**Folding crop-spraying octocopter, 10 L**

**Who and why**
- Growers and spray contractors with small, steep or wet fields that a tractor can't enter.
- One person carries it in a pickup, fills it at the field edge and flies it. It replaces the knapsack sprayer.

**Performance**
- Payload: 10 L (10 kg) of spray liquid.
- Total flow at least 1.5 L/min; swath at least 4 m with the nozzles 1.5 m above the crop.
- Holds its height over uneven ground by itself.
- Runs on 44.4 V packs, which customers' chargers already suit.
- Hover with a full tank: 3,600 W, for 0.16 h on one charge.
- One full tank sprayed per charge, with a quarter of the charge left.
- Thrust at least 1.4 times the take-off weight.

**Size and mass**
- Take-off mass at most 25 kg.
- At most 2.2 m across the turning propellers.
- Packed for the road: at most 900 x 900 mm and 550 mm high, without tools and with nothing taken off.

**Use**
- Outdoors and wet, 0 to 40 °C, with spray mist and rinsing.
- Survives a 100 mm drop onto level ground with a full tank.
- Battery changed in the field without tools.

**Must fit**
- Standard flat fan spray tips to ISO 8169: 15 mm flange, 8 mm across the flats.

**Business**
- 3,000 aircraft a year.
- Build cost at most €2,500 with one battery. Tooling is acceptable where the volume repays it.
- Processes and suppliers are open.

The designer's answer:

**What 10 litres asks of eight rotors**

I budget 12.5 kg for the aircraft with its battery, so 22.5 kg with the liquid. Metal tubes and plates may push that to 24 kg, so I size for 24 kg, or 235 N. Each rotor then carries 29 N in hover.

Propeller diameter decides the power. At 533 mm, a disc of 0.223 m² needs 216 W of ideal power for 29 N, or 1.73 kW for eight. Blades, motors and controllers lose about half, which gives the 3,600 W allowed. Ideal power rises as diameter falls, so 450 mm propellers would need about 4,260 W. I take 533 mm. Neighbouring rotors stand 578 mm apart at the closest, so 45 mm stays free between discs.

I estimate 46 N of full thrust a rotor. Hover takes about 0.79 N·m at 4,000 rpm, against a motor rated at 0.8 N·m and 1.25 peak. That leaves no spare continuous torque, and a motor that overheats in wind can drop the craft. It needs a higher continuous rating, set by a heat test at 40 °C, and may grow heavier.

**Arms that fold inside 900 mm**

The rotors stand 757 mm from the centre. Eight straight arms hinged 150 mm out would be 607 mm long. They can't fold down, because the arm plane is only 395 mm above the floor, and each hinge would carry 46 N x 0.607 m = 28 N·m. Instead, four fixed stems run out along the diagonals, and each ends in a fork with two branches. From fold pin to rotor is 401 mm, so a hinge carries 18 N·m. The branches fold sideways, and two from neighbouring forks lie side by side between those forks. Folded, the craft measures 812 mm square.

The fold pin stands upright. A pin alone would leave the lift to one short knuckle, so fork and hinge end also overlap as half shells, and a threaded sleeve wedges both on a cone. Cone and knuckle are 35 mm apart, so each takes about 18.4 / 0.035 = 525 N. The sleeve needs no tool, but eleven turns on each of eight sleeves is slow. A quick latch would save time, but wear would become play; the cone can draw on by 4 mm.

**Where the cost aim picks the metal**

Carbon tube is the obvious choice for arms. The stems (28 x 1 mm) and branches (20 x 1 mm) weigh about 0.65 kg together in aluminium. Carbon of the same size would save under 0.3 kg, about 1 % of take-off mass. At the build cost asked I take 6061-T6, sawn and drilled, and cut both frame plates from aluminium sheet.

The stem is most loaded at its clamp. A bolt through the clamp's middle could put 2 x 46 N x 0.613 m = 56 N·m on 464 mm³ of net section: 121 MPa, against a yield near 275. The hole would raise that locally, the clamp would hide a crack, and a broken stem drops the craft. So the bolt sits 14 mm further in, next to the cable grip and 9 mm from the inner end of the 46 mm clamp. If the clamp bears on its two ends, 2 x 46 N x 0.59 m x 9 / 46 = 10.6 N·m is left there, or 23 MPa. At the clamp's outer end the tube has no hole, and 54 N·m on 553 mm³ gives 98 MPa. The fork's bolts pierce the stem too, under 2 x 46 N x 0.378 m = 35 N·m, so it must pass a fatigue test with clamp and fork in place.

At 24,000 branches a year, tools pay. Hinge ends, motor feet, bells and propeller hubs are die-cast in A380 and machined where they fit their neighbours. The fork is hollow in three directions, so I cast it in A356 by gravity round a sand core, and heat-treat it to T6 before machining. Motor bases, covers and lock sleeves are moulded in glass-filled nylon, and the body shells in ASA, which stands the sun.

**Tank, battery and legs as one stack**

The tank hangs between the legs, and the battery lies sunk in its top. On the roof the pack would be easier to reach, but 3.7 kg would rest on a moulded canopy, beside the compass. The price of the low seat is lift room. The pack must rise about 63 mm to clear the strap loops on the tank's front ridge, and has 68.5 mm below the cable grommets. A ridge 5 mm higher would hold under 0.1 L more but leave only about 1 mm, and a rotationally moulded tank varies by more.

The tank is rotationally moulded HDPE with a 3 mm wall. At 3,000 a year its simple mould serves the cost aim better than a blow mould. Filler neck, spout and bosses are welded on.

For the drop, I assume that gear and pads give 18 mm as a spring. The peak is 2 x 235 x 118 / 18 = 3,080 N, and I use 780 N a foot. The foot stands 170 mm beyond the leg, so the skid bends with 133 N·m. On an 18 x 1.5 mm tube that is 448 MPa. 6061 would yield; 7075-T6, near 500 MPa, keeps a tenth in hand, but only if the 18 mm is right and all four feet land together. A 2 mm wall would bring the skid to 366 MPa, and must come if the drop test bends it. The legs are 7075 too.

**Spray**

Tips of size 01 pass 0.43 L/min at 3.5 bar, so four give 1.72 L/min. One small diaphragm pump gives 1 L/min, which is too little, so there are two. A separate boom would be one more thing to fold. I hang the nozzles under the four side rotors, 1.4 m apart across the track. With 110° fans 1.5 m above the crop, the swath is 1.4 + 2 x 1.5 x tan 55° = 5.7 m on paper.

A strainer stands in a trough at the front of the tank, where liquid gathers in forward flight. Flying nose up by 5° may strand about a litre, so the last of the tank must be sprayed flying forward.

**Current, air and water**

Hover draws 3,600 / 44.4 = 81 A. Two plug pairs share it at 41 A each, over AWG10 wire. Each arm has a 20 A fuse and carries 10 A on AWG16 through its tubes to a controller in the motor base. Slit rubber grips in the tubes take the fold's pull off plugs and solder. A fan on each motor draws air through a filter in the nose and along the tubes, so the controllers can sit in covered bases. All boards are to be varnished. White 8 x 5 mm hoses run outside, where a leak shows.

The motors' stators, magnet rings and bearings, the battery, pumps, flow meter, radio, satellite receiver, terrain radar and spray tips are bought.

**Building and servicing it**

Each motor, base and branch is built on the bench. The stems are clamped between the plates, harnesses are drawn through plugs first, and the branches are pinned in. The power board is already under the lower plate by then. Flight controller, radio, receiver and lower shell follow, then legs, upper shell, tank, nozzles and propellers. In the field, two straps and two plugs free the battery. The intake grille snaps off for the filter, and a quarter turn frees a spray tip.

**Against the brief**

The model that follows still lacks the stronger motors, and they hold up its release.

- 10 L payload: the tank should hold 10.6 L to the brim; to be tested by filling.
- Flow: met by rating, 1.72 L/min against 1.5. Swath: 5.7 m by geometry; to be tested in the downwash.
- Height holding: radar fitted; to be tested.
- 44.4 V packs: met, with 12 cells of 3.7 V.
- 3,600 W hover: estimated for 24 kg; to be tested. If stronger motors bring the craft to 25 kg, it takes 3,600 x (25 / 24)^1.5 = 3,830 W, which is too much, so the mass they add must be saved elsewhere.
- 0.16 h hover: to be tested. 44.4 V x 14 Ah = 622 Wh lasts 622 / 3,600 = 0.173 h, or 10.4 minutes against the 9.6 asked. A 12 Ah pack, with 533 Wh, would run flat after 8.9. To keep the case and 3.7 kg, the 14 Ah pack takes denser, dearer cells that still feed 145 A at peak. It is only 8 % over the time asked, run flat and at an estimated power, and heavier motors take part of that, so the hover must be timed.
- One tank per charge: to be tested. By the power estimate, 5.8 minutes of spraying at 3,600 W take 349 Wh and leave 44 %, from which the flight out and back must still come.
- Thrust: 368 / 235 = 1.57, estimated; to be tested. Scaled from hover, that draws 3,600 x 1.57^1.5 / 44.4 = 160 A. The pack's 145 A stop at about 1.47, or 1.41 at 25 kg, so its peak rating must be settled with the stronger motors.
- Mass: 22.5 kg budgeted, perhaps 24 before the stronger motors, which may then add 125 g each at most; to be weighed. Empty, that leaves 14 to 15 kg for one person to lift into the pickup; to be tried.
- Width over propellers: met, 1,933 mm from side to side and 2,048 mm across opposite propellers, against 2,200.
- Packed size: met, 812 mm square and 465 mm high with the blade holders, against 900 and 550, without tools and with nothing taken off.
- Wet use, 0 to 40 °C: missed in the heat, as the motors have no continuous torque to spare; the rating they need, and the mass it brings, have still to be worked out. Wet use is to be tested. The motors have only shielded bearings and varnished windings; if water gets in, sealed stainless bearings must replace the shielded ones.
- 100 mm drop: to be tested. The skid is the weak point.
- Battery change without tools: to be tested. Straps and plugs open by hand, and the lift leaves nearly 6 mm over the strap loops.
- ISO 8169 tips: met; the cap takes the 15 mm flange and has an 8.2 mm slot for the flats.
- 3,000 a year: the processes suit it.
- €2,500: not costed; quotes must be in before tools are ordered. Aluminium tube, the rotationally moulded tank and the cast and moulded arm pieces serve it; denser cells and stronger motors work against it.

design.py (build123d, millimetres) builds the pieces and their assembly, and ends with product, the parts list, where each made piece names the folder of its shop programs. Its other words: bodies: what moves as one, the first standing still; joins: how the copies of a body hold; joints: a tree, each at 0 in the pose drawn; stops: copies that meet at the end of a range; order: each copy with the way it comes from, and how far; show: about six seconds of the product at work; carries: the load of its use; yearly: how many are made in a year; spec: the ratings, loads, sizes and flows of such a product; drives: what moves each axis; tools: tool points with their payload; balances: it walks, flies, swims or balances; harnesses: wires and cables with their ends, holds and runs, cut to length. Part 1 of 3:

FILE: design.py
"""Folding eight-rotor crop sprayer with a 10 L tank. The nose points to -y."""
import functools
from math import atan, copysign, cos, degrees, radians, sin, tan

from build123d import *


# Skeleton
ARM_Z = 395  # arm plane above the floor
FORK_R = 365  # centre to fork
SPREAD = 41  # branch against stem
BRANCH = 443  # fork to rotor
FOLD = 102  # travel of a branch, from stop to stop
STOWED = (87, 101)  # outer and inner branch of a folded pair
LEG_SPLAY, LEG_Y = 17, 48
SKID_X, SKID_Z, SKID_LENGTH = 215, 18, 470

TUBE_WALL, SKID_WALL = 1, 1.5
STEM_D, STEM_START = 28, 60
BRANCH_D, BRANCH_START = 20, 102
LEG_D = 18
GLUE_GAP = 0.2
GRIP_T, GRIP_HOLE, GRIP_SLIT, CABLE_Y, STEM_GRIP_X, BRANCH_GRIP_X = 4, 6, 3, 6.5, 66, 401  # slit rubber cable grips in the tubes' mouths

# Holes
M3_CLEAR, M4_CLEAR, M3_CLINCH, BOARD_HOLE = 3.4, 4.5, 4.2, 3.2
TAPPING_CLEAR, TAPPING_PILOT = 3.3, 2.3
DRILL_POINT, RELIEF = 118, 1.5  # degrees; pitches
SHUT_OFF = 4  # lean of a window's edges, where the halves of a mould close on each other

# Fork and fold joint, along the stem or the branch from the fork's centre
FORK_MOUTH, FORK_SEAT, FORK_D = -52, -20, 33
FORK_BOLTS, FORK_BOSS = (-44, -29), 17.5
BARREL_D, FORK_BORE = 25, 19.5
PIN_X, PIN_Y, PIN_D, PIN_LENGTH, PIN_PRESS = 42, 20, 6, 24, 0.03
KNUCKLE_R, KNUCKLE_H, KNUCKLE_PLAY, STOP_LEVER, CHEEK_END = 7, 12, 0.1, 8, 15
HINGE_BUSH_D, HINGE_BUSH_FLANGE, SPOT_FACE_D, SPOT_FACE_Z = 8, 1, 16, 5.5  # two flanged bushes in each knuckle
CHEEK_GAP = 2 * (SPOT_FACE_Z + HINGE_BUSH_FLANGE) + KNUCKLE_PLAY
TONGUE_END, SCARF_RISE, SCARF_GAP = 84, 2, 0.6  # the sleeve draws the milled faces together, their cast ends stay clear; no seal
SCARF_SLOPE = 2 * SCARF_RISE / (TONGUE_END - PIN_X)
FORK_STOCK, HINGE_STOCK, SCARF_RUN_OUT = 1, 0.5, 5  # cast onto joint faces and cones; room for the cutter at the fork's step
SLEEVE_X, SLEEVE_LENGTH, SLEEVE_D, SLEEVE_THREAD = 70, 40, 34, 25.5
FREE_TURNS, OFF_TURNS = 11, 21  # the sleeve clears the half shells; it leaves its thread
CONE_D, CONE_TAPER, CONE_DRAW = 29, 0.1, 4  # the sleeve wedges both half shells on this cone, and can draw on as it wears
LAND_D, LAND_END = 26.8, 90
LOCK_D, LOCK_PITCH, LOCK_THREAD, LOCK_RELIEF_D = 26, 1.5, (93, 122), 23.6
SEAL_GROOVE, SEAL_GROOVE_D = (85.8, 88.4), 24  # an O-ring 24 x 2 keeps the sleeve from shaking loose
HINGE_END, HINGE_NOSE_D = 128, 24
CLIP_X, CLIP_WALL, CLIP_W, HOSE_DROP, HOSE_D = 148, 2.5, 10, 28, 8

# Motor base, from the rotor's axis and the arm plane
BASE_D, BASE_WALL, BASE_BOTTOM, DECK = 71, 2, -13, 16
SOCKET_D, SOCKET_MOUTH, SOCKET_SEAT = 25, -85, -37
PINCH_X, PINCH_Z, PINCH_HALF = (-79, -65), -15, 5
TWIST_X, TWIST_Z = -47, 13.5
COLUMN_R, COVER_T = 30.3, 3
LENS_W, LENS_H, LENS_Z, BELT_RISE = 44, 12, 6, 0.4  # a raised belt runs round the base at the lamp
FOOT_PCD = 32  # four M3
LIMITER_D, LIMITER_FLANGE = 4.5, (8, 0.5)  # carries a motor screw's grip past the nylon deck
AIR_SLOT_R, AIR_SLOT = 20.5, (22, 8)
DAM_R, DAM_H = 27, 6  # keeps water that enters the vents away from the air slots
ESC_D, ESC_Z, ESC_HOLE_Y, BOARD_T = 64, 7, 28, 1.6
PHASE_X, PHASE_PITCH = 19, 7

# Motor: a 60 x 10 outrunner on two 688 bearings
MOTOR_D, VENT_RIBS = 68, 28
VENT_SILL, VENT_HEAD = (31, DECK + 2), (32, DECK + 5)  # radius and height of the vents' inner edges
RIB_DRAFT, SLOT_DRAFT = 2, 3  # of the foot's vent ribs and air slots
STATOR_D, STATOR_BORE, STATOR_Z, STATOR_H, WINDING = 60, 22, 26, 10, 2.5
SHAFT_D, BEARING_D, BEARING_W, BEARING_Z = 8, 16, 5, (15, 31)
FOOT_TOP, SHAFT_Z, CLIP_GROOVE = 37, (12.3, 50), (13.75, 14.5)
SHAFT_HEAD_D = 10  # carries the lift and centres the propeller
BELL_Z, BELL_SPIGOT_D, FAN_Z, HUB_Z = 38, 65, 41, 47
RIM_GROOVES, RIM_GROOVE = (39.1, 40.3), 0.4
BELL_HUB_D, BELL_FLATS, HUB_PCD = 25, 17, 18

# Propeller, 533 x 178
PIVOT_X, PIVOT_D, HUB_T, WASHER_T, ROOT_T, ROOT_R = 17, 8, 6, 0.5, 5, 9.5
HUB_PLATE_RIM, HUB_PLATE_T = 1.8, 3
HUB_WAIST = 16  # 100 MPa under a blade's pull of 1270 N, with no help from the plate
POST_FILLET = 0.5  # lies in the bore of the lower friction washer
BLADE_EDGE, BLADE_DRAFT, BLADE_SWING = 0.8, 3, (-105, 129)
# Distance from the pivot, leading edge, trailing edge, pitch angle, thickness, rise; then the edges' thickness and the underside's hollow
BLADE_ROWS = [(2, 9, -9, 0, 4.4, 0, 4, 0), (10, 9.5, -9.7, 1, 4.3, 0, 3.9, 0), (18, 11.5, -13.5, 5, 4.3, 0.3, 2.6, 0), (30, 15, -24, 14, 4.2, 0.8, 1.2, 0.2),
              (42, 17.5, -34, 18, 4.2, 1.5, BLADE_EDGE, 0.7), (54, 18, -37, 19, 4.2, 1.5, BLADE_EDGE, 1.2), (80, 18, -34, 16, 4, 1.5, BLADE_EDGE, 1.3),
              (130, 16, -28, 11, 3.4, 1.5, BLADE_EDGE, 1.1), (185, 12.5, -21.5, 8, 2.6, 2, BLADE_EDGE, 0.9), (230, 9, -15, 6.5, 2, 2, BLADE_EDGE, 0.6),
              (249.5, 6, -12, 6, 1.6, 2, BLADE_EDGE, 0.4)]
BLADE_Z = HUB_Z + HUB_T + WASHER_T + ROOT_T / 2
WAVE_GAP = 0.7  # a wave spring presses a blade's washers with 60 N
HUB_PLATE_Z = BLADE_Z + ROOT_T / 2 + WASHER_T + WAVE_GAP

# Foam blade holder
HOLDER_T, HOLDER_SPAN, HOLDER_SLOT, HOLDER_SLOT_H = 28, 60, BLADE_Z + 1.5, 10
HOLDER_PLACES = {1: (272, 20), 3: (200, 90), 5: (272, 42), 7: (273, -30)}  # branch: distance from the fork, turn

# Nozzle, from the arm plane
STALK_D, STALK_END, STALK_FLANGE, STALK_SCREW_Y, INLET_X = 14, -66, 4, 14, -17
VALVE_Z, VALVE_SEAT, VALVE_THREAD, KNOB_END, DIAPHRAGM_D = -82, -26, 20, -41, 19
NOZZLE_END, NOZZLE_D, TIP_FLANGE_D, TIP_FLATS = -110, 18, 15, 8  # flange and flats of an ISO 8169 flat fan tip
CAP_FLOOR, CAP_RIM, LUG_Z, LUG_D, LUG_R, LEDGE_HALF = -4, 13, 7.8, 3.6, 11.3, 5.5  # quarter-turn bayonet
TIP_GASKET_D, TIP_GASKET_T, TIP_GASKET_FITTED = 15, 1, 0.8  # one on each side of the strainer's flange
TIP_Z = NOZZLE_END - 2 * TIP_GASKET_FITTED - 1
NOZZLE_CAP_Z = TIP_Z - 2 - CAP_FLOOR
NOZZLE_PITCH, KNOB_BORE, NOZZLE_ENGAGED = 1.5, (0.85, -9), 13
SPRING_D, SPRING_WIRE, SPRING_FITTED, SPRING_FREE = 8, 0.7, 11, 17  # opens at 0.7 bar

# Body, from the arm plane
WALL, DRAFT, BODY_EDGE = 2, 2, 8
INSIDE_R = WALL / 2  # in the shells' corners; their other side is rounded with one wall more
BODY_PLAN = [(55, -125), (120, -60), (120, 60), (68, 112)]
COLLAR_R, COLLAR_HOLE = 126, 32
TOP, VALLEY, BELLY = 36, 32, -52
CLAMP_R, CLAMP_D, CLAMP_H, CLAMP_HALF, CLAMP_BOLT, CLAMP_GAP = 86, 32.5, 17, 23, 18, 2
STEM_BOLT_X = -14  # from the clamp's middle: next to the cable grip, where the stem's moment has almost died out
LOWER_PLATE_T, UPPER_PLATE_T = 3, 1.5
PLATE_WINDOW = (78, 96, 14)
LEDGE = -CLAMP_H - LOWER_PLATE_T - WALL
LEG_BAYS, INTAKE_BAY = [((side * 114, 0), 80, 148, LEDGE) for side in (1, -1)], ((0, -138.2), 100, 40, -6)  # middle, width, length, ceiling
PLATE_TOP = CLAMP_H + UPPER_PLATE_T
SHELL_SCREW, POST_Z = (108, 16), 14
GRILLE_W, GRILLE_H, GRILLE_DEPTH, INTAKE_HALF, HOOK_H = 98, 40, 7, 44, 8
HOOK_CATCH = -WALL - 0.2  # the barbs' faces, behind the intake's wall
FILTER_T = 7  # squeezed to 5 behind the bars
GRILLE_AT = Pos(0, -117.5, -27) * Rot(90 + DRAFT, 0, 0)
GROMMET_Y, GROMMET_HOLE, TAIL_X, LEAD_X = 70, 30, 42, 6.5
TEE_SCREW_X, TEE_X, TEE_Z = 80, 92, -45
POWER_HOLE, POWER_T, SPACER_H = (48, 14), 2, 20
POWER_Z = -CLAMP_H - LOWER_PLATE_T - SPACER_H - POWER_T
PILOT_HOLE, DAMPER_H = (46, 20), 5  # the flight controller floats at about 30 Hz on four hollow balls

# Landing gear, along the leg from its top
LEG_LENGTH = (ARM_Z + LEDGE - SKID_Z) / cos(radians(LEG_SPLAY))
LEG_X = SKID_X - LEG_LENGTH * sin(radians(LEG_SPLAY))
FITTING_D, FITTING_BORE, FITTING_FLAT = 23, 18.15, 12.5
FLANGE_T, FLANGE_HOLES = 4, [(-23, 0), (-6, 17.5), (-6, -17.5)]
BUSH_D = 6  # carries a flange screw's grip past the shell
LEG_SEAT, LEG_BOLT, LEG_SOCKET = -8, -23, -34
TEE_SEAT, TEE_BOLT, TEE_H, TEE_HALF = 11.5, 32, 44, 19
TANK_BOLT, TANK_GAP, BOSS_T, BOSS_D = -196, 20, 7.5, 24
TANK_CLAMP_HALF, PAD_LENGTH, PAD_END = 14, 110, 5

# Tank, from the floor
TANK_WALL, TANK_EDGE = 3, 14
TANK_TAIL = 203  # gives 10.6 L to the brim
TANK_SIDE = [(-153, 264), (-188, 205), (-135, 116), (-100, 112), (TANK_TAIL - 10, 118), (TANK_TAIL, 133), (TANK_TAIL - 4, 249)]  # the battery lifts out over the first corner
TANK_BELT, TANK_KEEL_X = 163, 119
SUMP = TANK_SIDE[3]  # the floor falls to a trough behind the chin, where the liquid gathers in forward flight
SEAT, SEAT_Y, SEAT_Z = (199, 155), -20, 203  # ahead of the leads that leave the belly
SCALLOP_W, SCALLOP_Z, HAND_BAY = 100, 233, (96, 30)  # room for fingers at both ends of the battery, and at its handle
DRAINS, DRAIN_D = [(62, SEAT_Y), (-62, SEAT_Y)], 16  # two tubes through the tank drain the seat and prop it
BATTERY, HANDLE, FINGER_LEDGE = (195, 151, 70), (92, 28, 6), (84, 22, 8)
NECK_Y, NECK_D, NECK_PITCH, NECK_H, NECK_HOLE, NECK_RELIEF = 140, 60, 3, 20, 56, 8.5  # behind the battery
OUTLET_Z, OUTLET_D, OUTLET_PITCH, OUTLET_END, OUTLET_THREAD = 137, 36, 2, TANK_TAIL + 20, 10.5
STUB_D, STUB_END = 30, OUTLET_END - 3
UNION_D, UNION_FLANGE, UNION_H, NUT_DEPTH = 19, 3, 9.5, 15
GASKET_T, FILLER_GASKET, OUTLET_GASKET, CAP_DEPTH, CAP_TOP = 2, (56, 49), (33, 25), 12, 3.5
VENT_Z, VENT_THREAD, METER_THREAD, METER_SEAL_T = 13, 12, 9.5, 1.5
GASKET_GROOVE, GASKET_PRESS = 1, 0.4  # the filler gasket is pressed into a moulded groove in the cap, inside the turned thread relief
GATE_WEB = 3  # the filler cap is gated on a web across its vent hole, which the tap drill takes out
PICK_UP_Y, PICK_UP_FLOOR, PICK_UP_H, BARB_D, BARB_LENGTH = SUMP[0] + 4, SUMP[1] + 4, 10, 8, 12
TAIL_AT = Pos(0, TANK_TAIL - 1.6, 181) * Rot(DRAFT, 0, 0)  # on the rear wall, between the bracket's bosses
BRACKET_T, BRACKET_W, BRACKET_H, BRACKET_BOLT = 3, 170, 62, 30
TONGUE_W, TONGUE_LENGTH, BRACKET_RADIUS = 40, 104, 4
PUMP_Z, PUMP_SCREWS, RADAR_Y, RADAR_SCREW = 34, (30, 74), 90, 13
PUMP_W, PUMP_INLET, PUMP_OUTLET = 44, (76, -34), 100
STRAP_X, ANCHOR_Y, PLUG_X, TAIL_TIE = 76, (SEAT_Y + 98, SEAT_Y - 98), 80, (88, 146)
RADIO, RADIO_Y, GNSS, GNSS_Y = (60, 22, 5), 66, (36, 36, 7), -69  # the compass lies at the far end from the battery's leads
ANTENNA, NOSE_ANTENNA_Y, TAIL_ANTENNA_Z = (24, 8, 1), -102, -14  # crossed, on the plastic shell, a quarter wave or more from the plates

# Sockets and wire pads
MOTOR_SOCKET, SIGNAL_SOCKET = (38, 6.5), (27, 5)  # along and across the stem
RADIO_PORT_X = 22
M8_SOCKET_D, PUMP_SOCKET, RADAR_SOCKET, METER_SOCKET = 10, (44, 0, 21), (31, 0, -8), (0, -14, 24)
BATTERY_PADS = [[(side * x, GROMMET_Y, 3.6) for x in (4, 13.5)] for side in (-1, 1)]  # x, y, hole of plus and minus; mirrored, so that the pairs' fields cancel
ESC_LEAD_PADS = [(-22, y, hole) for y, hole in ((6, 1.8), (-6, 1.8), (-1.2, 0.8), (1.2, 0.8))]
PHASE_PADS = [(PHASE_X, row * PHASE_PITCH, 1.8) for row in (-1, 0, 1)]
LINK_NETS = ["+5V", "GND", *(f"M{i + 1}" for i in range(8)), "VSENSE", "FLOW", "RADAR", "DOSE1", "DOSE2"]
TAIL_NETS = ["VPUMP", "PUMP1", "VPUMP", "PUMP2", "+5V_TAIL", "GND", "RADAR_IN", "+5V_TAIL", "GND", "FLOW_IN"]
RADIO_NETS = ["+5V", "RADIO_TX", "RADIO_RX", "GND"]
GNSS_NETS = ["+5V", "GNSS_TX", "GNSS_RX", "SCL", "SDA", "GND"]


def turned(angle, x, y):
    """The point (x, y), turned about the origin."""
    return (x * cos(radians(angle)) - y * sin(radians(angle)), x * sin(radians(angle)) + y * cos(radians(angle)))


def four(x, y):
    return [(x, y), (-x, y), (-x, -y), (x, -y)]


def both_sides(half):
    return half + [(-x, y) for x, y in reversed(half)]


DIAGONALS = (45, 135, 225, 315)
CLAMP_BOLTS = four(CLAMP_BOLT, CLAMP_BOLT) + [(STEM_BOLT_X, 0)]
CLAMP_HOLES = [turned(a, CLAMP_R + x, y) for a in DIAGONALS for x, y in CLAMP_BOLTS]
STEM_BOLTS = [CLAMP_R + STEM_BOLT_X] + [FORK_R + x for x in FORK_BOLTS]
LEG_HOLES = [(side * (LEG_X + x), side * (end * LEG_Y + y)) for side in (1, -1) for end in (1, -1) for x, y in FLANGE_HOLES]
KNUCKLES = [turned(side * SPREAD, PIN_X, side * PIN_Y) for side in (1, -1)]
FOOT_HOLES = [turned(a, FOOT_PCD / 2, 0) for a in DIAGONALS]
COLUMNS = [turned(a, COLUMN_R, 0) for a in DIAGONALS]
ESC_HOLES = [(0, ESC_HOLE_Y), (0, -ESC_HOLE_Y)]
HUB_HOLES = [(0, HUB_PCD / 2), (0, -HUB_PCD / 2)]
PIVOTS = [(PIVOT_X, 0), (-PIVOT_X, 0)]
STALK_HOLES = [(0, STALK_SCREW_Y), (0, -STALK_SCREW_Y)]
HUB_PLATE = both_sides([(8, -5.5), (12, -9), (22, -9), (26.5, -4), (26.5, 4), (22, 9), (12, 9), (8, 5.5)])
CUT = Mode.SUBTRACT


def level(z):
    return Plane.XY.offset(z)


def outline(plane, points, radius=0, inset=0):
    """A polygon on a plane, set in and rounded if asked."""
    with BuildSketch(plane) as sketch:
        clockwise = sum(a[0] * b[1] - b[0] * a[1] for a, b in zip(points, points[1:] + points[:1])) < 0
        Polygon(*(points[::-1] if clockwise else points), align=None)
        if inset:
            offset(amount=-inset, kind=Kind.INTERSECTION)
        if radius:
            fillet(sketch.vertices(), radius)
    return sketch.sketch


def circles(plane, d, points=((0, 0),)):
    with BuildSketch(plane) as sketch:
        with Locations(*points):
            Circle(d / 2)
    return sketch.sketch


def panels(plane, width, height, radius, points=((0, 0),)):
    with BuildSketch(plane) as sketch:
        with Locations(*points):
            RectangleRounded(width, height, radius)
    return sketch.sketch


def air_slots(plane):
    with BuildSketch(plane) as sketch:
        with PolarLocations(AIR_SLOT_R, 4):
            SlotOverall(*AIR_SLOT, rotation=90)
    return sketch.sketch


def pins(plane, d, length, draft, points=((0, 0),)):
    """Drafted bosses or cores that stand on a plane and narrow away from it."""
    with BuildPart() as part:
        with Locations(*[plane.location * Pos(*p) * Rot(180 * (length < 0), 0, 0) for p in points]):
            Cone(d / 2, d / 2 - abs(length) * tan(radians(draft)), abs(length), align=(Align.CENTER, Align.CENTER, Align.MIN))
    return part.part


def drafted(sketch, height, angle, both=False):
    """A level sketch, raised with its sides leaning in; both: downward as well."""
    with BuildPart() as part:
        extrude(sketch, height)
        draft(part.faces().filter_by(Plane.XY, reverse=True), Plane.XY, angle)
        if both:
            mirror(about=Plane.XY)
    return part.part


def spun(points):
    """A round piece about z, from its (radius, z) section."""
    with BuildPart() as part:
        revolve(outline(Plane.XZ, points), Axis.Z)
    return part.part


def drilled(plane, d, depth, draft=0):
    """A blind hole that ends in a drill's point: its floor lies on the plane, its mouth `depth` above."""
    mouth = d / 2 + depth * tan(radians(draft))
    return plane * spun([(0, -d / 2 / tan(radians(DRILL_POINT / 2))), (d / 2, 0), (mouth, depth), (0, depth)])


def thread_bore(d, pitch, floor, mouth, cast):
    """The section of an inside thread from its floor to its mouth: as cored, or cut and relieved."""
    r, neck = d / 2, floor + copysign(RELIEF * pitch, mouth - floor)
    if cast:
        return [(r - pitch / 2, floor), (r - pitch / 2 + abs(mouth - floor) * tan(radians(0.6)), mouth)]
    return [(r + 0.2, floor), (r + 0.2, neck), (r, neck), (r, mouth)]


def wedge(plane, half, at, wide, narrow):
    """The room between two shut-off flanks, which close in from z = wide to z = narrow and lie `half` off the middle at z = at."""
    lean = copysign(tan(radians(SHUT_OFF)), wide - narrow)
    return extrude(outline(plane, both_sides([(half + (z - at) * lean, z) for z in (wide, narrow)])), 50, both=True, mode=Mode.PRIVATE)


def ring(outer, bore, z0, z1):
    return spun([(bore / 2, z0), (outer / 2, z0), (outer / 2, z1), (bore / 2, z1)])


# ---------------------------------------------------------------- arms

def make_stem():
    with BuildPart() as part:
        extrude(circles(Plane.YZ.offset(STEM_START), STEM_D), FORK_R + FORK_SEAT - STEM_START)
        extrude(circles(Plane.YZ, STEM_D - 2 * TUBE_WALL), FORK_R, mode=CUT)
        extrude(circles(Plane.XY, M3_CLEAR, [(x, 0) for x in STEM_BOLTS]), STEM_D, both=True, mode=CUT)
    return part.part


def make_branch():
    with BuildPart() as part:
        extrude(circles(Plane.YZ.offset(BRANCH_START), BRANCH_D), BRANCH + SOCKET_SEAT - BRANCH_START)
        extrude(circles(Plane.YZ, BRANCH_D - 2 * TUBE_WALL), BRANCH, mode=CUT)
        extrude(circles(Plane.XY, TAPPING_PILOT, [(BRANCH + TWIST_X, 0)]), BRANCH_D, mode=CUT)
    return part.part


def keyhole(x, edge):
    """The corners (x, y, radius) of a cable's hole and of its slit, which opens at y = edge."""
    r, lip = GRIP_HOLE / 2, GRIP_SLIT / 2
    half = [(lip, edge, 0), (lip, r, 0), (r, r / 2, 2), (r, -r, r - 0.1)]
    return [(x + side * dx, y, radius) for side in (1, -1) for dx, y, radius in half[::side]]


def stem_grip_plan():
    reach = STEM_D / 2 - TUBE_WALL + 0.2
    end = [(9.5, -6, 0), (reach, -2, 0), (reach, 2, 0), (11, 6, 0)]
    return end + keyhole(CABLE_Y, 6) + keyhole(-CABLE_Y, 6) + [(-x, y, 0) for x, y, _ in reversed(end)]


def branch_grip_plan():
    reach = BRANCH_D / 2 - TUBE_WALL + 0.2
    return [(*turned(a, x, y), 0) for a in (150, 270, 30) for x, y in ((7, -2), (reach, -2), (reach, 2), (7, 2))] + keyhole(0, turned(30, 7, 2)[1])


def cable_grip(corners):
    """It snaps round the harness, wedges in a tube, takes the fold's pull off plugs and solder, and lets the cooling air past."""
    with BuildPart() as part:
        with BuildSketch() as plan:
            Polygon(*[corner[:2] for corner in corners], align=None)
            for x, y, radius in corners:
                if radius:
                    fillet(plan.vertices().sort_by_distance((x, y))[0], radius)
        extrude(amount=GRIP_T)
    return part.part


def make_stem_cable_grip():
    return cable_grip(stem_grip_plan())


def make_branch_cable_grip():
    return cable_grip(branch_grip_plan())


def cone_radius(x):
    return (CONE_D - CONE_TAPER * (x - SLEEVE_X)) / 2


def barrel_section(stock):
    """Barrel and lock cone, of which the fork and the hinge end each have a half, and the O-ring's land."""
    start, end = SLEEVE_X - CONE_DRAW, TONGUE_END + SCARF_GAP
    crest = start + 3 * stock / (cone_radius(start) - BARREL_D / 2)
    return [(0, 0), (0, BARREL_D / 2), (start - 3, BARREL_D / 2), (crest, cone_radius(start) + stock), (end, cone_radius(end) + stock),
            (end, LAND_D / 2), (LAND_END, LAND_D / 2)]


def on_scarf(x, lift=0):
    return (x, SCARF_RISE - SCARF_SLOPE * (x - PIN_X) + lift)


def scarf(*face):
    """All on the branch's side of the stepped joint face."""
    return outline(Plane.XY, [(face[0][0], 30), *face, (face[-1][0], -30), (250, -30), (250, 30)])


def fork_scarf(cast):
    stock, land = FORK_STOCK * cast, PIN_X + SCARF_RUN_OUT
    return scarf(on_scarf(PIN_X, -0.3), on_scarf(land, -0.3), on_scarf(land + 0.3 + stock, stock), on_scarf(TONGUE_END, stock))


def hinge_scarf(cast):
    return scarf(*[on_scarf(x + SCARF_GAP, -HINGE_STOCK * cast) for x in (PIN_X, TONGUE_END)])


def fork_bore():
    return extrude(circles(Plane.YZ, FORK_BORE), LAND_END, mode=Mode.PRIVATE)


def stem_core():
    with BuildPart() as part:
        revolve(outline(Plane.XY, [(FORK_MOUTH, 0), (FORK_MOUTH, 13), (-13, 13), (1, 11), (7, 6.5), (7, 0)]), Axis.X)
    return part.part


def fork_prong(cast):
    """One prong along x: a half shell for the sleeve to grip, and a knuckle whose corner stops the fold."""
    corner = turned(FOLD, STOP_LEVER, BARREL_D / 2 - PIN_Y)
    heel = turned(FOLD - 94, KNUCKLE_R, 0)
    with BuildSketch(Plane(origin=(PIN_X, PIN_Y))) as knuckle:
        with BuildLine():
            Polyline(heel, corner, (-3, corner[1]), (-17, -10.5), (-3.5, -10.5), (0, -KNUCKLE_R))
            RadiusArc((0, -KNUCKLE_R), heel, -KNUCKLE_R)
        make_face()
    with BuildPart() as part:
        revolve(outline(Plane.XY, barrel_section(FORK_STOCK * cast) + [(LAND_END, 0)]), Axis.X)
        extrude(fork_scarf(cast), 20, both=True, mode=CUT)
        add(drafted(knuckle.sketch, KNUCKLE_H / 2, 2, both=True))
        for side in (1, -1):
            extrude(panels(level(side * 11), 34, 4, 1.8, [(21, 0)]), side * 4.5, taper=3)
    return part.part


def make_fork(cast=False):
    prong, bore = Rot(0, 0, SPREAD) * fork_prong(cast), Rot(0, 0, SPREAD) * fork_bore()
    bolts = [(x, 0) for x in FORK_BOLTS]
    with BuildPart() as part:
        revolve(outline(Plane.XY, [(FORK_MOUTH, 0), (FORK_MOUTH, FORK_D / 2), (-13, FORK_D / 2), (2, 14), (9, 9), (9, 0)]), Axis.X)
        add([prong, Rot(180, 0, 0) * prong])
        extrude(outline(Plane.XY, [(14, 0), (38, -21), (38, 21)]), 1.5, both=True, taper=3)
        for side in (1, -1):
            add(pins(level(side * 14.5), 8, side * (FORK_BOSS - 14.5), 5, bolts))
        for core in (stem_core(), bore, Rot(180, 0, 0) * bore):
            add(core, mode=CUT)
        if not cast:
            add(drilled(Plane.ZY.offset(-FORK_SEAT), STEM_D + GLUE_GAP, -FORK_MOUTH), mode=CUT)
            extrude(circles(Plane.XY, M3_CLEAR, bolts), 20, both=True, mode=CUT)
            extrude(circles(Plane.XY, HINGE_BUSH_D, KNUCKLES), 20, both=True, mode=CUT)
            for side in (1, -1):
                extrude(circles(level(side * SPOT_FACE_Z), SPOT_FACE_D, KNUCKLES), side * 20, mode=CUT)
                add(pins(level(side * SPOT_FACE_Z), HINGE_BUSH_D + 1, -side, 45, KNUCKLES), mode=CUT)
    return part.part


def cheek_core():
    floor, half = BARREL_D / 2 + 0.5, KNUCKLE_H / 2 - 0.5
    return extrude(outline(Plane.YZ.offset(PIN_X + 4), [(floor, -half), (60, -half - 1.6), (60, half + 1.6), (floor, half)]), 13, both=True, mode=Mode.PRIVATE)


def make_hinge_end(cast=False):
    relief, crest, nose = LOCK_RELIEF_D / 2, LOCK_D / 2, HINGE_NOSE_D / 2
    stock = [(LOCK_THREAD[1], crest + 0.4), (LOCK_THREAD[1] + 1, nose + 0.4), (HINGE_END + 0.5, nose + 0.4), (HINGE_END + 0.5, 0)]
    thread = [(LAND_END, relief), (LOCK_THREAD[0], relief), (LOCK_THREAD[0], crest), (LOCK_THREAD[1] - 1, crest),
              (LOCK_THREAD[1], nose), (HINGE_END, nose), (HINGE_END, 0)]
    shoulder = turned(38, KNUCKLE_R, 0)
    with BuildSketch(Plane(origin=(PIN_X, PIN_Y))) as cheeks:
        with BuildLine():
            Polyline((0, -KNUCKLE_R), (1, -8.5), (1, -17.5), (CHEEK_END, -17.5), (CHEEK_END, -8), shoulder)
            ThreePointArc(shoulder, (-KNUCKLE_R, 0), (0, -KNUCKLE_R))
        make_face()
    with BuildPart() as part:
        revolve(outline(Plane.XY, barrel_section(HINGE_STOCK * cast) + (stock if cast else thread)), Axis.X)
        extrude(hinge_scarf(cast), 20, both=True, mode=Mode.INTERSECT)
        add(drafted(cheeks.sketch, PIN_LENGTH / 2, 1.5, both=True))
        add(pins(Plane.YZ.offset(PIN_X), 18.4, BRANCH_START - PIN_X, 1.2), mode=CUT)
        if cast:
            add(pins(Plane.YZ.offset(HINGE_END + 0.5), 19.7, BRANCH_START - HINGE_END - 0.5, 1.8), mode=CUT)
            add(cheek_core(), mode=CUT)
        else:
            seat = (BRANCH_D + GLUE_GAP) / 2
            revolve(outline(Plane.XY, [(BRANCH_START, 0), (BRANCH_START, seat), (HINGE_END - 0.5, seat), (HINGE_END, seat + 0.5), (HINGE_END, 0)]), Axis.X, mode=CUT)
            add(Rot(0, 90, 0) * ring(32, SEAL_GROOVE_D, *SEAL_GROOVE), mode=CUT)
            with Locations((PIN_X + 5, BARREL_D / 2 + 8)):
                Box(28, 16, CHEEK_GAP, mode=CUT)
            extrude(circles(Plane.XY, PIN_D - PIN_PRESS, [(PIN_X, PIN_Y)]), 20, both=True, mode=CUT)
    return part.part


def make_lock_sleeve(cast=False):
    """Along z from its mouth: a cone that wedges the joint, then the thread."""
    cone, thread = TONGUE_END + 3 - SLEEVE_X, SLEEVE_THREAD
    bore = [(12.05, SLEEVE_LENGTH), (12.22, thread + 1), (LOCK_D / 2, thread)] if cast else [(LOCK_D / 2, SLEEVE_LENGTH), (LOCK_D / 2, thread)]
    with BuildPart() as part:
        add(spun([(CONE_D / 2 + 0.35, 0), (SLEEVE_D / 2, 0), (SLEEVE_D / 2 - 0.8, 32), (15, SLEEVE_LENGTH), *bore,
                  (LAND_D / 2 + 0.15, thread - 0.6), *[(cone_radius(SLEEVE_X + z) - 0.02, z) for z in (cone, 0.6)]]))
        with BuildSketch():
            with PolarLocations(SLEEVE_D / 2 - 0.3, 8):
                RectangleRounded(2.8, 4.4, 1.2)
        extrude(amount=30, taper=1)
    return part.part


def make_hose_clip():
    """A closed rubber ring that is stretched onto the branch, and an eye for the hose."""
    grip = BRANCH_D / 2 - 0.4
    with BuildPart() as part:
        with BuildSketch():
            Circle(grip + CLIP_WALL)
            with Locations((HOSE_DROP, 0)):
                Circle(HOSE_D / 2 + CLIP_WALL)
            with Locations((HOSE_DROP / 2, 0)):
                Rectangle(HOSE_DROP, CLIP_WALL)
            Circle(grip, mode=CUT)
            add(circles(Plane.XY, HOSE_D, [(HOSE_DROP, 0)]), mode=CUT)
        extrude(amount=CLIP_W / 2, both=True, taper=1)
    return part.part


def make_blade_holder():
    """Two jaws for a folded pair of branches, and two slots for their blades. Firm EVA foam: 200 kg/m3, 4 MPa."""
    middle = HOLDER_SPAN / 2
    half = [(11, -15), (26, -22), (47, -20), (51, HOLDER_SLOT - 14), (48, HOLDER_SLOT + 12)]
    with BuildPart() as part:
        with BuildSketch() as plan:
            add(outline(Plane.XY, [(middle + x, y) for x, y in both_sides(half)], 9))
            with Locations((0, 0), (HOLDER_SPAN, 0)):
                Circle(BRANCH_D / 2 - 0.3, mode=CUT)
            with Locations((-15, 0), (HOLDER_SPAN + 15, 0)):
                Rectangle(30, 12, mode=CUT)
            with Locations((middle - 50, HOLDER_SLOT), (middle + 50, HOLDER_SLOT)):
                SlotOverall(62, HOLDER_SLOT_H, mode=CUT)
        extrude(plan.sketch, HOLDER_T / 2, both=True, taper=1)
    return part.part


# ---------------------------------------------------------------- motor bases

def lens_window(grow):
    """The lamp's opening along x; it widens outward."""
    with BuildPart() as part:
        with BuildSketch(Plane.YZ.offset(20)):
            with Locations((0, LENS_Z)):
                SlotOverall(LENS_W - 1 + 2 * grow, LENS_H - 1 + 2 * grow)
        extrude(amount=40, taper=-2)
    return part.part


def socket_core():
    with BuildPart() as part:
        revolve(outline(Plane.XY, [(SOCKET_MOUTH, 0), (SOCKET_MOUTH, 9.95), (SOCKET_SEAT, 9.45), (SOCKET_SEAT, 8.8), (-30, 8.6), (-30, 0)]), Axis.X)
    return part.part


def make_motor_base(cast=False):
    r, under, cover = BASE_D / 2, DECK - BASE_WALL, BASE_BOTTOM + COVER_T
    with BuildPart() as part:
        add(spun([(0, BASE_BOTTOM), (r - 0.85, BASE_BOTTOM), (r - 0.25, BASE_BOTTOM + 1), (r, 0), (r + BELT_RISE, 0), (r + BELT_RISE - 0.25, LENS_H + 1),
                  (r - 0.25, LENS_H + 1), (r - 0.3, DECK - 0.8), (r - 1, DECK), (0, DECK)]))
        extrude(circles(Plane.YZ, SOCKET_D), SOCKET_MOUTH)
        add(pins(level(10.5), 7.5, TWIST_Z - 10.5, 5, [(TWIST_X, 0)]))
        for x in PINCH_X:
            extrude(outline(Plane.XZ, [(x - 3.8, -10), (x - 3.3, PINCH_Z - 3.3), (x + 3.3, PINCH_Z - 3.3), (x + 3.8, -10)], 2), PINCH_HALF, both=True)
        add(pins(level(BASE_BOTTOM), BASE_D - 2 * BASE_WALL, under - BASE_BOTTOM, 1), mode=CUT)
        add(socket_core(), mode=CUT)
        add(lens_window(0), mode=CUT)
        extrude(outline(Plane.YZ.offset(SOCKET_MOUTH), both_sides([(0.9, -20), (0.7, -8)])), 30, mode=CUT)
        add(pins(level(under), 7, cover - under, 0.6, COLUMNS))
        add(pins(level(cover), TAPPING_PILOT + 0.1, 9, 0.5, COLUMNS), mode=CUT)
        add(pins(level(DECK), 4, -15, 1, COLUMNS), mode=CUT)
        add(pins(level(under), 6, ESC_Z - under, 1, ESC_HOLES))
        add(pins(level(ESC_Z), TAPPING_PILOT + 0.1, DECK - ESC_Z, 0.5, ESC_HOLES), mode=CUT)
        extrude(air_slots(level(under)), BASE_WALL, mode=CUT)
        extrude(circles(level(under), LIMITER_D + 0.2, FOOT_HOLES), BASE_WALL, mode=CUT)
        extrude(circles(level(under), 13.6), BASE_WALL, mode=CUT)
        extrude(circles(level(BEARING_Z[0] - 0.1), BEARING_D + 0.2), BASE_WALL, mode=CUT)  # the lower bearing pilots the motor
        if not cast:
            add(drilled(Plane.ZY.offset(-SOCKET_SEAT), BRANCH_D, -SOCKET_MOUTH), mode=CUT)
            add(pins(Plane.YZ.offset(SOCKET_MOUTH), BRANCH_D + 1, 1, 45), mode=CUT)
            extrude(circles(Plane.XZ, 3.2, [(x, PINCH_Z) for x in PINCH_X]), 10, both=True, mode=CUT)
            extrude(circles(Plane.XY, 3, [(TWIST_X, 0)]), 20, mode=CUT)
    return part.part


def make_lamp_lens():
    with BuildPart() as part:
        add(ring(BASE_D + 2 * BELT_RISE, BASE_D - 4.4, -5, DECK))
        add(lens_window(-0.1), mode=Mode.INTERSECT)
        split(bisect_by=Plane.XZ.offset(0.8 - LENS_W / 2))  # a flat for the gate, which the glue fills
    return part.part


def make_base_cover():
    """From its outer face; the two blind bosses take a nozzle."""
    with BuildPart() as part:
        add(pins(Plane.XY, BASE_D - 2 * BASE_WALL - 0.3, COVER_T, 2))
        split(bisect_by=Plane.YZ.offset(BASE_D / 2 - BASE_WALL - 0.8), keep=Keep.BOTTOM)  # a flat for the gate, which also drains the base
        add(pins(level(COVER_T), 6.4, 8.5, 1, STALK_HOLES))
        add(pins(Plane.XY, TAPPING_PILOT + 0.1, 10, 0.5, STALK_HOLES), mode=CUT)
        extrude(circles(Plane.XY, TAPPING_CLEAR, COLUMNS), COVER_T, mode=CUT)
    return part.part


# ---------------------------------------------------------------- motors and propellers

def foot_well():
    """The room inside the vent ribs; the halves of the die close on its cone."""
    return spun([(0, VENT_SILL[1]), VENT_SILL, VENT_HEAD, (0, VENT_HEAD[1])])


def make_motor_foot(cast=False):
    r, seat, lip = MOTOR_D / 2 + 0.5, STATOR_BORE / 2 - 0.02, BEARING_Z[1] + BEARING_W
    tube = [(11.6, STATOR_Z), (11.3, FOOT_TOP + 0.5), (6.5, FOOT_TOP + 0.5), (6.6, lip), (6.9, lip), (7.7, DECK)] if cast else \
        [(seat, STATOR_Z), (seat, FOOT_TOP), (seat - 0.5, FOOT_TOP + 0.5), (6.5, FOOT_TOP + 0.5), (6.6, lip), (BEARING_D / 2, lip),
         (BEARING_D / 2, DECK + 0.4), (BEARING_D / 2 + 0.4, DECK)]
    with BuildPart() as part:
        with BuildSketch(level(VENT_HEAD[1])):
            with PolarLocations(r - 2.5, VENT_RIBS):
                Rectangle(4.8, 2.4)
        extrude(amount=DECK - VENT_HEAD[1], taper=RIB_DRAFT)
        add(foot_well(), mode=CUT)
        add(spun([(r - 3.6, DECK), VENT_SILL, (13, DECK + 2), (12.3, DECK + 3), (12.1, STATOR_Z), *tube]))
        add(spun([VENT_HEAD, (r, VENT_HEAD[1]), (r - 0.05, DECK + 7), (r - 0.3, DECK + 8.5), (r - 2.3, DECK + 8.5)]))
        add(pins(level(DECK + 2), 8.4, 4, 3, FOOT_HOLES))
        add(spun([(DAM_R - 0.8, DECK + 2), (DAM_R + 0.8, DECK + 2), (DAM_R + 0.55, DECK + DAM_H), (DAM_R - 0.55, DECK + DAM_H)]))
        extrude(air_slots(level(DECK)), 2, taper=SLOT_DRAFT, mode=CUT)
        if not cast:
            extrude(circles(level(DECK), 3, FOOT_HOLES), 6, mode=CUT)
    return part.part


def make_bearing_spacer():
    return ring(BEARING_D - 0.1, BEARING_D - 2, BEARING_Z[0] + BEARING_W, BEARING_Z[1])


def make_motor_shaft():
    (low, high), r, head = SHAFT_Z, SHAFT_D / 2, SHAFT_HEAD_D / 2
    return spun([(0, low), (r - 0.4, low), (r, low + 0.4), (r, CLIP_GROOVE[0]), (3, CLIP_GROOVE[0]), (3, CLIP_GROOVE[1]),  # DIN 6799 size 6
                 (r, CLIP_GROOVE[1]), (r, HUB_Z), (head, HUB_Z), (head, high - 0.5), (head - 0.5, high), (0, high)])


def bell_hub(plane, grow=0):
    """The bell's hub, whose flats drive the fan."""
    with BuildSketch(plane) as sketch:
        SlotOverall(BELL_HUB_D + grow, BELL_FLATS + grow - 3, rotation=90)
    return sketch.sketch


def make_motor_bell(cast=False):
    r, spigot, stock = MOTOR_D / 2, BELL_SPIGOT_D / 2 - 0.02, 0.4 * cast
    nose = BEARING_Z[1] + BEARING_W
    with BuildPart() as part:
        add(spun([(r - 3.6, BELL_Z - 1.5), (spigot + stock, BELL_Z - 1.5), (spigot + stock, BELL_Z - stock), (r - 0.05, BELL_Z - stock), (r, FAN_Z - 2),
                  (r - 0.1, FAN_Z), (r - 3.6, FAN_Z), (r - 3.8, FAN_Z - 2)]))
        with BuildSketch(level(FAN_Z - 2)):
            with PolarLocations(18, 6):
                Rectangle(27, 6)
        extrude(amount=2, taper=4)
        extrude(bell_hub(level(FAN_Z - 2)), HUB_Z - FAN_Z + 2 + stock, taper=1.5)
        add(pins(level(FAN_Z - 2), 10.7, nose - FAN_Z + 2 - stock, 2))
        if cast:
            add(pins(level(HUB_Z + stock), 7.4, nose - HUB_Z - 2 * stock, 2), mode=CUT)
        else:
            extrude(circles(level(nose), SHAFT_D - 0.03), 20, mode=CUT)
            add(pins(level(HUB_Z), SHAFT_D + 0.6, -0.5, 45), mode=CUT)
            extrude(circles(level(FAN_Z - 2), 3, HUB_HOLES), 20, mode=CUT)
            for z in RIM_GROOVES:
                add(ring(MOTOR_D + 1, MOTOR_D - 2 * RIM_GROOVE, z - RIM_GROOVE, z), mode=CUT)
    return part.part


def make_motor_fan():
    disc = HUB_Z - 1.6
    with BuildPart() as part:
        add(spun([(0, disc), (MOTOR_D / 2, disc), (MOTOR_D / 2 - 0.05, HUB_Z - 0.6), (MOTOR_D / 2 - 0.7, HUB_Z), (0, HUB_Z)]))
        with BuildSketch(level(disc)):
            with PolarLocations(26.5, 18):
                Rectangle(14, 1.2)
        extrude(amount=FAN_Z - disc, taper=1)
        extrude(bell_hub(level(disc), -0.1), 2, mode=CUT)
    return part.part


def make_propeller_hub(cast=False):
    with BuildPart() as part:
        add(drafted(outline(Plane.XY, both_sides([(4, -HUB_WAIST), (13, -9), (26, -8), (26, 8), (13, 9), (4, HUB_WAIST)]), 5), HUB_T, 3))
        add(pins(level(HUB_T), PIVOT_D, ROOT_T + 2 * WASHER_T + WAVE_GAP, 1, PIVOTS))
        deck = part.faces().filter_by(Plane.XY).sort_by(Axis.Z)[1]
        fillet([root.edge() for root in deck.inner_wires()], POST_FILLET)
        add(pins(level(HUB_T), SHAFT_HEAD_D - 0.5, -HUB_T, 4), mode=CUT)
        if not cast:
            extrude(circles(Plane.XY, SHAFT_HEAD_D + 0.05), HUB_T, mode=CUT)
            extrude(circles(Plane.XY, M3_CLEAR, HUB_HOLES), HUB_T, mode=CUT)
            extrude(circles(Plane.XY, 4, PIVOTS), 20, mode=CUT)
    return part.part


def make_hub_plate():
    with BuildPart() as part:
        add(drafted(outline(Plane.XY, HUB_PLATE, 3), HUB_PLATE_RIM, 3))
        add(Pos(0, 0, HUB_PLATE_RIM) * drafted(outline(Plane.XY, HUB_PLATE, 2, 2.5), HUB_PLATE_T - HUB_PLATE_RIM, 30))
        add(pins(level(HUB_PLATE_T), M4_CLEAR + 0.2, -HUB_PLATE_T, 2, PIVOTS), mode=CUT)
    return part.part


def blade(hand):
    """Along x from its pivot. Hand 1 turns anticlockwise seen from above."""
    crown = [(0, 0), (0.06, 0.55), (0.16, 0.88), (0.32, 1), (0.55, 0.84), (0.8, 0.44), (1, 0)]
    with BuildPart() as part:
        for x, lead, trail, pitch, thick, rise, edge, hollow in BLADE_ROWS:
            def point(y, height=0):
                return (hand * y, rise + y * tan(radians(pitch)) + height)
            lean = edge / 2 * tan(radians(BLADE_DRAFT))
            chord = [(lead - lean + (trail - lead + 2 * lean) * along, full) for along, full in crown]
            upper = [point(y, edge / 2 + (thick - edge + hollow) * full) for y, full in chord]
            lower = [point(y, hollow * full - edge / 2) for y, full in chord]
            with BuildSketch(Plane.YZ.offset(x)):
                with BuildLine():
                    Spline(*upper)
                    Polyline(upper[-1], point(trail), lower[-1])
                    Spline(*lower[::-1])
                    Polyline(lower[0], point(lead), upper[0])
                make_face()
        loft()
        add(spun([(0, -ROOT_T / 2), (ROOT_R - 0.1, -ROOT_T / 2), (ROOT_R, 0), (ROOT_R - 0.1, ROOT_T / 2), (0, ROOT_T / 2)]))
        extrude(circles(Plane.XY, PIVOT_D + 0.2), ROOT_T, both=True, mode=CUT)
    return part.part


def make_blade_ccw():
    return blade(1)


def make_blade_cw():
    return blade(-1)


# ---------------------------------------------------------------- nozzles

def stalk_core():
    return pins(level(STALK_END), 9.4, BASE_BOTTOM - 3 - STALK_END, 0.6)


def make_nozzle_stalk(cast=False):
    r, under = STALK_D / 2, BASE_BOTTOM - STALK_FLANGE
    fins = [p for z in (-44, -51, -58) for p in ((r, z + 1.4), (10.5, z + 0.7), (10.5, z - 0.7), (r, z - 1.4))]
    with BuildPart() as part:
        with BuildSketch(level(BASE_BOTTOM)):
            Ellipse(14, 19)
        extrude(amount=-STALK_FLANGE - 1)
        extrude(outline(Plane.YZ, [(-20, 0), (-20, under + 0.07), (0, under - 0.15), (20, under + 0.07), (20, 0)]), 15, both=True, mode=Mode.INTERSECT)
        add(spun([(0, BASE_BOTTOM), (r, BASE_BOTTOM), *fins, (r, STALK_END), (0, STALK_END)]))
        extrude(circles(Plane.YZ, 12, [(0, -HOSE_DROP)]), INLET_X)
        add(stalk_core(), mode=CUT)
        add(pins(Plane.YZ.offset(INLET_X), 6.8, -INLET_X, 1, [(0, -HOSE_DROP)]), mode=CUT)
        extrude(circles(level(BASE_BOTTOM), TAPPING_CLEAR, STALK_HOLES), -STALK_FLANGE - 1, mode=CUT)
        if not cast:
            extrude(circles(Plane.YZ.offset(INLET_X), 7, [(0, -HOSE_DROP)]), -INLET_X, mode=CUT)
            extrude(circles(Plane.YZ.offset(INLET_X), 8, [(0, -HOSE_DROP)]), 8, mode=CUT)  # M8 x 1 for the push-in fitting
    return part.part


def nozzle_cores():
    """The ways in the nozzle body: from the stalk, round and through the valve seat, and on to the tip."""
    inlet = pins(level(STALK_END + 7), 6, VALVE_Z + 4 - STALK_END - 7, 1)
    outlet = spun([(0, NOZZLE_END), (5.3, NOZZLE_END), (5.1, NOZZLE_END + 15), (2.8, NOZZLE_END + 18), (2.6, VALVE_Z + 2.2), (0, VALVE_Z + 2.2)])
    with BuildPart() as valve:
        with Locations(Pos(0, 0, VALVE_Z) * Rot(0, 90, 0)):
            add(spun([(3.3, VALVE_SEAT), (7.6, VALVE_SEAT), (7.3, -7), (3.6, -7)]))
        add(pins(Plane.YZ.offset(VALVE_SEAT), 4, -VALVE_SEAT, 0.6, [(0, VALVE_Z)]))
        add(pins(Plane.YZ.offset(-7), 2.8, 7, 1, [(0, VALVE_Z + 5.6)]))
    return inlet, valve.part, outlet


def make_nozzle_body():
    r = NOZZLE_D / 2
    with BuildPart() as part:
        add(spun([(0, STALK_END + 7), (4.3, STALK_END + 7), (4.62, STALK_END + 6), (4.68, STALK_END), (7, STALK_END), (7, STALK_END - 2), (5.8, STALK_END - 4),
                  (5.8, NOZZLE_END + 19), (r, NOZZLE_END + 14), (r, NOZZLE_END + 0.8), (r - 0.8, NOZZLE_END), (0, NOZZLE_END)]))
        with Locations(Pos(0, 0, VALVE_Z) * Rot(0, 90, 0)):
            add(spun([(0, VALVE_SEAT), (VALVE_THREAD / 2 - 0.6, VALVE_SEAT), (VALVE_THREAD / 2, VALVE_SEAT + 0.6), (VALVE_THREAD / 2, -6.5), (7.5, -4), (0, -3)]))
        for side in (1, -1):
            add(pins(Plane.XZ.offset(side * (r - 1)), LUG_D, side * (LUG_R - r + 1), 0.5, [(0, NOZZLE_CAP_Z + LUG_Z)]))
        for core in nozzle_cores():
            add(core, mode=CUT)
    return part.part


def make_valve_knob(cast=False):
    """Along z from the valve seat; its shoulder squeezes the diaphragm's rim, its vented floor seats the spring."""
    (shoulder, mouth), floor, top = KNOB_BORE, 1.8 + SPRING_FITTED, VALVE_SEAT - KNOB_END
    with BuildPart() as part:
        add(spun([(12.4, mouth), (12.1, 3), (8.5, 5), (7.2, top - 1), (6.2, top), (0.75, top), (0.75, floor), (4.6, floor), (5.6, 3), (7.4, shoulder),
                  *thread_bore(VALVE_THREAD, NOZZLE_PITCH, *KNOB_BORE, cast)]))
        add(pins(level(mouth), 2.6, 11, 1, [turned(a, 12.2, 0) for a in range(0, 360, 45)]))
    return part.part

def make_valve_diaphragm():
    with BuildPart() as part:
        extrude(circles(Plane.XY, DIAPHRAGM_D), 1)
    return part.part


def make_spring_seat():
    return spun([(0, 0), (5, 0), (5, 0.8), (3.2, 0.8), (3, 3), (2, 3), (1.9, 1), (0, 1)])


def make_valve_spring():
    return ring(SPRING_D, SPRING_D - 2 * SPRING_WIRE, 0, SPRING_FITTED)


def bayonet_throat():
    """The way in for the nozzle body: a lead-in of 3 degrees."""
    r = NOZZLE_D / 2
    return spun([(0, CAP_FLOOR - 3), (r - 0.28, CAP_FLOOR - 3), (r - 0.2, 0), (r + 0.5, CAP_RIM), (0, CAP_RIM)])


def bayonet_flanks():
    """The wedge that bounds the cap's windows and ledges at both ends."""
    return wedge(Plane.XZ, LEDGE_HALF, LUG_Z, CAP_FLOOR - 3, CAP_RIM)


def bayonet_windows():
    """The room beside the nozzle body that the cap's ledges bridge; below them it runs out through the cap."""
    with BuildPart() as part:
        add(pins(level(CAP_FLOOR - 3), 2 * LUG_R + 1, CAP_RIM - CAP_FLOOR + 3, 0.6))
        add(bayonet_throat(), mode=CUT)
        add(bayonet_flanks(), mode=Mode.INTERSECT)
    return part.part


def bayonet_ledges():
    """Each has a ramp, a seat 0.2 deep that the gaskets press the lug into, and a stop."""
    r, crest, end = LUG_D / 2, LUG_Z + LUG_D / 2 - 0.2, LEDGE_HALF + 0.2
    with BuildPart() as part:
        with BuildSketch(*[Plane.XZ.rotated((0, 0, a)).offset(LEDGE_HALF) for a in (0, 180)]):
            Polygon((-end, LUG_Z - 1), (-r - 0.05, LUG_Z - 1), (-r, crest), (r, crest), (end, crest + 1.1), (end, CAP_RIM), (-end, CAP_RIM), align=None)
            with Locations((0, LUG_Z)):
                Circle(r, mode=CUT)
        extrude(amount=LUG_R)
        Cylinder(LUG_R + 1, 2 * CAP_RIM, mode=Mode.INTERSECT)
        add(bayonet_flanks(), mode=Mode.INTERSECT)
        add(bayonet_throat(), mode=CUT)
    return part.part


def make_nozzle_cap():
    """A quarter turn draws tip, gaskets and strainer against the nozzle body; its slot then holds the fan across the track."""
    with BuildPart() as part:
        with BuildSketch(Plane.XZ):
            with BuildLine():
                Polyline((14.5, CAP_RIM), (LUG_R + 0.4, CAP_RIM), (LUG_R + 0.25, 7), (9.3, 2.5), (9.2, 0), (TIP_FLANGE_D / 2 + 0.4, 0), (TIP_FLANGE_D / 2 + 0.2, CAP_FLOOR),
                         (0, CAP_FLOOR), (0, -6.5), (8.5, -6.5))
                ThreePointArc((8.5, -6.5), (10.4, -3.5), (11.4, 0))
                Line((11.4, 0), (12.8, 0))
                ThreePointArc((12.8, 0), (14, 6.5), (14.5, CAP_RIM))
            make_face()
        revolve(axis=Axis.Z)
        extrude(panels(level(CAP_RIM), 3, 2.4, 0.9, [(14.6, 0), (-14.6, 0)]), -7, taper=2)
        add(bayonet_windows(), mode=CUT)
        add(bayonet_ledges())
        with BuildSketch():
            Circle(6.2)
            Rectangle(20, TIP_FLATS + 0.2, mode=Mode.INTERSECT)
        extrude(amount=-7, mode=CUT)
    return part.part


# ---------------------------------------------------------------- body

def clamp_core(side):
    return pins(Plane.YZ.offset(side * CLAMP_HALF), STEM_D - 0.6, -side * CLAMP_HALF, 2)


def clamp_slit():
    return extrude(outline(Plane.YZ, [(12, -CLAMP_GAP / 2), (50, -CLAMP_GAP), (50, CLAMP_GAP), (12, CLAMP_GAP / 2)]), CLAMP_HALF, both=True, mode=Mode.PRIVATE)


def make_stem_clamp(cast=False):
    """A slit sleeve about x that spaces the two plates. Two bolts draw the slit shut; one passes through the stem near its inner end."""
    with BuildPart() as part:
        extrude(circles(Plane.YZ, CLAMP_D), CLAMP_HALF, both=True)
        for side in (1, -1):
            add(pins(Plane.XY, 9, side * CLAMP_H, 1.5, CLAMP_BOLTS))
        extrude(panels(Plane.XY, 2 * CLAMP_BOLT, 8, 1, [(0, -CLAMP_BOLT - 0.8)]), 1.2, both=True)
        for core in (clamp_core(1), clamp_core(-1), clamp_slit()):
            add(core, mode=CUT)
        if not cast:
            extrude(circles(Plane.YZ, STEM_D), CLAMP_HALF, both=True, mode=CUT)
            extrude(circles(Plane.XY, M3_CLEAR, CLAMP_BOLTS), CLAMP_H, both=True, mode=CUT)
    return part.part


def make_lower_plate():
    half = [(36, -69), (52, -102), (72, -102), (114, -60), (114, -24), (84, -22), (84, 22), (114, 24), (114, 60), (72, 102), (52, 102), (36, 69)]
    with BuildPart() as part:
        with BuildSketch():
            add(outline(Plane.XY, both_sides(half), 5))
            RectangleRounded(*PLATE_WINDOW, mode=CUT)
            add(panels(Plane.XY, 16, 36, 6, [(66, 0), (-66, 0)]), mode=CUT)
            add(circles(Plane.XY, M3_CLINCH, CLAMP_HOLES + LEG_HOLES), mode=CUT)
            add(circles(Plane.XY, M3_CLEAR, four(*POWER_HOLE)), mode=CUT)
        extrude(amount=LOWER_PLATE_T)
    return part.part


def make_upper_plate():
    half = [(40, -90), (61, -97), (97, -61), (68, -26), (68, 26), (97, 61), (61, 97), (40, 82)]
    with BuildPart() as part:
        with BuildSketch():
            add(outline(Plane.XY, both_sides(half), 5))
            RectangleRounded(*PLATE_WINDOW, mode=CUT)
            add(circles(Plane.XY, M3_CLEAR, CLAMP_HOLES), mode=CUT)
            add(circles(Plane.XY, BOARD_HOLE, four(*PILOT_HOLE)), mode=CUT)
        extrude(amount=UPPER_PLATE_T)
    return part.part


def valley(inset):
    """The hollow between the canopy's shoulders."""
    return extrude(outline(Plane.XZ, both_sides([(52, VALLEY), (72, VALLEY + 14), (72, VALLEY + 24)]), WALL + inset, -inset), 150, both=True, mode=Mode.PRIVATE)


def bay(middle, width, length, ceiling, inset):
    """A hollow in the belly's edge, open downward."""
    height = ceiling - BELLY + 4
    grow = 2 * (inset + height * tan(radians(DRAFT)))
    with BuildPart() as part:
        extrude(panels(level(BELLY - 4), width + grow, length + grow, 3 + inset, [middle]), height + inset, taper=DRAFT)
        fillet(part.edges().group_by(Axis.Z)[-1], INSIDE_R + inset)
    return part.part


@functools.cache
def body_skin(side, inset):
    """The upper (1) or lower (-1) half of the body as one solid, or the room inside it."""
    lead = 20
    if side > 0:
        flank = [(-150, -22), (-108, 25), (-40, TOP), (92, TOP), (140, -2), (140, -22)]
        front = [(150, -22), (150, 16), (82, TOP)]
        hollows = [valley(inset)]
    else:
        flank = [(-150, 22), (-150, BELLY), (95, BELLY), (140, 6), (140, 22)]
        front = [(68, BELLY), (150, -7), (150, 22)]
        hollows = [bay(*sizes, inset) for sizes in (*LEG_BAYS, INTAKE_BAY)]
    with BuildPart() as part:
        extrude(outline(level(-side * lead), both_sides(BODY_PLAN), inset=BODY_EDGE - lead * tan(radians(DRAFT))), side * 80, taper=DRAFT)
        extrude(outline(Plane.YZ, flank, inset=BODY_EDGE), 150, both=True, mode=Mode.INTERSECT)
        extrude(outline(Plane.XZ, both_sides(front), inset=BODY_EDGE), 150, both=True, mode=Mode.INTERSECT)
        offset(amount=BODY_EDGE - inset, kind=Kind.ARC)
        split(bisect_by=Plane.XY, keep=Keep.TOP if side > 0 else Keep.BOTTOM)
        for hollow in hollows:
            before = part.part
            add(hollow, mode=CUT)
            fillet(new_edges(before, hollow, combined=part.part), INSIDE_R + WALL - inset)
    return part.part


def rim_band(inset, height):
    """The inner half of the rim: the lower shell's lip, and the upper shell's rebate."""
    with BuildPart() as part:
        extrude(outline(Plane.XY, both_sides(BODY_PLAN), BODY_EDGE - inset, inset), height, taper=4)
    return part.part


def collar_notches(side):
    """The collars' seats in the upper (1) or lower (-1) rim. Flanks and ends lean, so that the mould's halves close on them without rubbing."""
    r, lip, lean = COLLAR_HOLE / 2, 2, tan(radians(SHUT_OFF))
    x, z = turned(SHUT_OFF, r, 0)
    with BuildPart() as notch:
        with BuildSketch(Plane.YZ):
            with BuildLine():
                Polyline(*both_sides([(x, side * z), (x + (z + lip) * lean, -side * lip)]))
                ThreePointArc((-x, side * z), (0, side * r), (x, side * z))
            make_face()
        extrude(amount=8, both=True)
        add(wedge(Plane.XZ, 6, 0, -side * lip, side * (r + 1)), mode=Mode.INTERSECT)
    with BuildPart() as part:
        with PolarLocations(COLLAR_R, 4, DIAGONALS[0]):
            add(notch.part)
    return part.part


def make_upper_shell():
    with BuildPart() as posts:
        add(pins(level(TOP), 6.6, POST_Z - TOP, 0.6, four(*SHELL_SCREW)))
        add(body_skin(1, WALL / 2), mode=Mode.INTERSECT)
    with BuildPart() as part:
        add(body_skin(1, 0))
        add(body_skin(1, WALL), mode=CUT)
        add(rim_band(0.9, 1.8), mode=CUT)
        add(posts.part)
        fillet(part.edges(Select.NEW), INSIDE_R / 2)  # more would sink the canopy over the posts
        add(pins(level(POST_Z), TAPPING_PILOT + 0.1, 12, 0.5, four(*SHELL_SCREW)), mode=CUT)
        add(collar_notches(1), mode=CUT)
    return part.part


def intake_windows():
    """Three windows; the notches in the outer ones hold the grille's hooks up and down."""
    with BuildSketch(Plane(GRILLE_AT * Rot(-DRAFT, 0, 0))) as sketch:
        with GridLocations(INTAKE_HALF - 16, 0, 3, 1):
            RectangleRounded(26, 30, 2)
        with GridLocations(2 * INTAKE_HALF - 6, 0, 2, 1):
            Rectangle(6, HOOK_H + 0.5)
    return sketch.sketch
